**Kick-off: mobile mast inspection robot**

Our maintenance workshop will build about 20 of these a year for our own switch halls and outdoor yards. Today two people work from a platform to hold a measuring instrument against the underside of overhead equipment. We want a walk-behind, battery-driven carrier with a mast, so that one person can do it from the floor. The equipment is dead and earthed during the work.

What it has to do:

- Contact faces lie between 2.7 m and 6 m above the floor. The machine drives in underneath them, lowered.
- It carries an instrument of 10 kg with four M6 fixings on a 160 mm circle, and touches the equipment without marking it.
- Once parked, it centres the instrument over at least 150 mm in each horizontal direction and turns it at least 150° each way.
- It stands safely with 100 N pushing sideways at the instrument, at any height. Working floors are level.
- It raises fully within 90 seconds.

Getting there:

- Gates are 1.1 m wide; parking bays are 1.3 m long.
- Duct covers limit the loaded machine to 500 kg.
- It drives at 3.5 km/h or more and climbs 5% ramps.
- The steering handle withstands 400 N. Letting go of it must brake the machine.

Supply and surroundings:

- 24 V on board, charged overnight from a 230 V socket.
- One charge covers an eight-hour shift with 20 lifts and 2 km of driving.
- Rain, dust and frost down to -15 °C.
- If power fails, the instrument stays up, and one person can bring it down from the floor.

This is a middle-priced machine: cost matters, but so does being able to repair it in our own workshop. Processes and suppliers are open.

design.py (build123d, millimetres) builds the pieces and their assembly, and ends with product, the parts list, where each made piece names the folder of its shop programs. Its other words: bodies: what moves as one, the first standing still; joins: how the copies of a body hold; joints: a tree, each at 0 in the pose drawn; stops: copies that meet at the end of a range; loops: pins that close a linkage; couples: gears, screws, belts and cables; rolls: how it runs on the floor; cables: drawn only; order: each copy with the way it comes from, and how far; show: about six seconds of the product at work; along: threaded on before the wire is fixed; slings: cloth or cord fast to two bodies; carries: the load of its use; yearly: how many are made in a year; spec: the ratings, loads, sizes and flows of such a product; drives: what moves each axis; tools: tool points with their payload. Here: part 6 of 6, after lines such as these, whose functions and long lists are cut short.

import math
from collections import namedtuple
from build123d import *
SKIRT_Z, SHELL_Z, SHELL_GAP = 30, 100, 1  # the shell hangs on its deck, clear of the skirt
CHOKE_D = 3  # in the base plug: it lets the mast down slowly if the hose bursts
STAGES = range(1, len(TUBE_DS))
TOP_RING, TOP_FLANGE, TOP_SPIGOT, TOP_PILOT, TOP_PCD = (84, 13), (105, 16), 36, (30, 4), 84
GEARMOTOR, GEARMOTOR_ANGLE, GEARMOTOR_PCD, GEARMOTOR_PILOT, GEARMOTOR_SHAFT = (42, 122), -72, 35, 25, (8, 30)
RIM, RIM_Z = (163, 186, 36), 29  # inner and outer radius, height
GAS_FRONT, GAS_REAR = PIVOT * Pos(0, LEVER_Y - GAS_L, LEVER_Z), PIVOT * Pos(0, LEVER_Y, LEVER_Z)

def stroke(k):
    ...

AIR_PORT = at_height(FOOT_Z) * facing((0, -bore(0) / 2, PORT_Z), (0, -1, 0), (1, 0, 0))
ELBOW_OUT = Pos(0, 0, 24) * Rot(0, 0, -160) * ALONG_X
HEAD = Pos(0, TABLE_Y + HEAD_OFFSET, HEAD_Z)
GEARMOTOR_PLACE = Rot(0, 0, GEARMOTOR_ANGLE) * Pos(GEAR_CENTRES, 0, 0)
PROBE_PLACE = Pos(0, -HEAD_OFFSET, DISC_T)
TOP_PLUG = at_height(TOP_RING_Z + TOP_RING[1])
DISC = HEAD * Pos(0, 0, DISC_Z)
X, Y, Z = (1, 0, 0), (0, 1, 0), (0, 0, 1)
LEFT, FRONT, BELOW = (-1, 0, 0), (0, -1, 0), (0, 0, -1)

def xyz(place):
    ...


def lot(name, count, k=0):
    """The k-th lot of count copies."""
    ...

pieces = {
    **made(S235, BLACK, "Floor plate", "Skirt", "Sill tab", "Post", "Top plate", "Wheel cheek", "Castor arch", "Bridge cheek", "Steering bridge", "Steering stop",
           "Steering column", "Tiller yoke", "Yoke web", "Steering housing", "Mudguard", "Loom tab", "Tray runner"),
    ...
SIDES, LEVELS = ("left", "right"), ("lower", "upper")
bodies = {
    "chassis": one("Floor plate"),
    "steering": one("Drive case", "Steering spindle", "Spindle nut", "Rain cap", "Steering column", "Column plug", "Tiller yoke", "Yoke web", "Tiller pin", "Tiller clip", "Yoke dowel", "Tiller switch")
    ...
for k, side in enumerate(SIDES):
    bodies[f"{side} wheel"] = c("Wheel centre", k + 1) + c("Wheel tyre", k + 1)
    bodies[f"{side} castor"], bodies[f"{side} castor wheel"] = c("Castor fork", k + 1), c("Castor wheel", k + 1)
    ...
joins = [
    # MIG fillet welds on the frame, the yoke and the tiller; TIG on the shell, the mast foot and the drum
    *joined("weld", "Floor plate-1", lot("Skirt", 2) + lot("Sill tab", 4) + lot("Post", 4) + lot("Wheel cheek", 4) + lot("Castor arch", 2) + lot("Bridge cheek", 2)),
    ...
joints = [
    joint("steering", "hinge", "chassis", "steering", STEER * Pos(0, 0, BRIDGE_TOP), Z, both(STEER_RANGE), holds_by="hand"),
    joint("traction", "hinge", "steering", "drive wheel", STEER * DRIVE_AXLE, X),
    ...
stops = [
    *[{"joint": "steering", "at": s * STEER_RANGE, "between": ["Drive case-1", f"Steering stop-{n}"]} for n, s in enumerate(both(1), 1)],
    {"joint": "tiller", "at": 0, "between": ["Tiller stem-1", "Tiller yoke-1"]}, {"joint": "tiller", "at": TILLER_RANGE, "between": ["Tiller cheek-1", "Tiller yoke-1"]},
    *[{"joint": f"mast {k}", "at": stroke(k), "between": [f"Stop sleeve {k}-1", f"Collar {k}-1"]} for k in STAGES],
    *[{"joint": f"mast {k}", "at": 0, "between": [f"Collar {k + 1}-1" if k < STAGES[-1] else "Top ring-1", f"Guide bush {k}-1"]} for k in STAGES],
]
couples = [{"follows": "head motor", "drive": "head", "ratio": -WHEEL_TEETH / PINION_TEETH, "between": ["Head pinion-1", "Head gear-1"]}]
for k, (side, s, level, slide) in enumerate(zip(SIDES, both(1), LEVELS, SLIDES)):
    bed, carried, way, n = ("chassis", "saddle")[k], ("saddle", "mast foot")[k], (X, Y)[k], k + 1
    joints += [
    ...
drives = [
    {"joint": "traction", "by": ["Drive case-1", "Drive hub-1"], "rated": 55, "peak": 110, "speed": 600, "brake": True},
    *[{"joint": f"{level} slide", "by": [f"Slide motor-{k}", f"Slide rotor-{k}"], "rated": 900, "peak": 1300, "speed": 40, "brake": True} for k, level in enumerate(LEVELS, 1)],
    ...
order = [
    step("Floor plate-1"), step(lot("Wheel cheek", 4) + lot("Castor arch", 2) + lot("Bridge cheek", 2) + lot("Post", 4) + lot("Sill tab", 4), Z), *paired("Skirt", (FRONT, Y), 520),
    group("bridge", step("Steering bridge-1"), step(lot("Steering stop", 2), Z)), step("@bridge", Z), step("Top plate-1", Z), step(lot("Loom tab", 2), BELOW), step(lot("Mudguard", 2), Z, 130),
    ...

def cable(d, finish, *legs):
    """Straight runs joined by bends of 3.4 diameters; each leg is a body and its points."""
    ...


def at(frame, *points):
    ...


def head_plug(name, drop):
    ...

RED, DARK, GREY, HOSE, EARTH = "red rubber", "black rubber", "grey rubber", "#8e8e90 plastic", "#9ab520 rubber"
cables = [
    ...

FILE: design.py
    cable(6, DARK, ("stage 5", *at(HEAD * Pos(GEARMOTOR_PLACE.position), (-GEARMOTOR[0] / 2, 0, -70), (-55, 0, -70)), *head_plug("motor", 52))),
    cable(3, DARK, ("disc", *at(DISC * PROBE_PLACE, (0, 0, -16), (0, 0, -28)), *at(DISC, (-24, 36, -22), (-13, 0, -22), (-13, 0, -40))), ("stage 5", *at(HEAD, (-8, 0, 20), (-8, 0, -40)), *head_plug("probe", 30))),
]

product = {
    "name": "Mobile mast inspection robot", "yearly": 20,
    "pieces": pieces, "bodies": bodies, "joins": joins, "joints": joints, "stops": stops, "couples": couples, "drives": drives, "order": order, "cables": cables,
    "loops": [{"between": ["gas rod", "tiller"], "at": xyz(GAS_REAR), "axis": X}],
    # the covers fold between their two ends; the buffers stop the slides before they are taut
    "slings": [[n, bed, carried] for level, bed, carried in (("Lower", "chassis", "saddle"), ("Upper", "saddle", "mast foot")) for n in lot(f"{level} bellows", 2)],
    "rolls": {"along": FRONT, "driven_by": "traction",
              "wheels": [["traction", "Drive tyre-1"], *[[f"{side} {name}", f"{tyre}-{k}"] for k, side in enumerate(SIDES, 1) for name, tyre in (("wheel", "Wheel tyre"), ("castor wheel", "Castor wheel"))]]},
    "tools": [{"on": "Disc-1", "at": xyz(DISC * Pos(0, 0, RIM_Z + RIM[2])), "payload_kg": 10}],
    "carries": [{"on": ["Disc-1"], "newtons": 100}],
    "show": [
        {"move": {"tiller": 45, "steering": 40}, "seconds": 0.6}, {"move": {"steering": 0}, "seconds": 0.4}, {"move": {"traction": 220}, "seconds": 1.2}, {"move": {"tiller": 0}, "seconds": 0.5},
        {"move": {f"{side} jack": SKIRT_Z for side in SIDES}, "seconds": 0.4}, *[{"move": {f"mast {k}": stroke(k)}, "seconds": 0.4} for k in STAGES],
        {"move": {"lower slide": 80, "upper slide": -80}, "seconds": 0.8}, {"move": {"head": 120, "camera pan": -60, "camera tilt": 40}, "seconds": 0.6},
        {"move": {"lower slide": 0, "upper slide": 0, "head": 0, "camera pan": 0, "camera tilt": 0}, "seconds": 0.5},
        *[{"move": {f"mast {k}": 0}, "seconds": 0.25} for k in STAGES[::-1]], {"move": {f"{side} jack": 0 for side in SIDES}, "seconds": 0.3},
    ],
    "spec": {"grams": 430000, "volts": 24,
             "loads": [{"joint": "tiller", "newtons": 400}, {"on": "Disc-1", "newtons": 100, "way": X}, {"in": "Outer tube-1", "bar": 2}],
             "flows": [{"of": "air", "bar": 2, "in": xyz(AIR_PORT * ELBOW_OUT * Pos(0, 0, 8)), "out": xyz(TOP_PLUG * Pos(0, 0, -TOP_SPIGOT - 10)), "bore": CHOKE_D - 0.5}]},
}
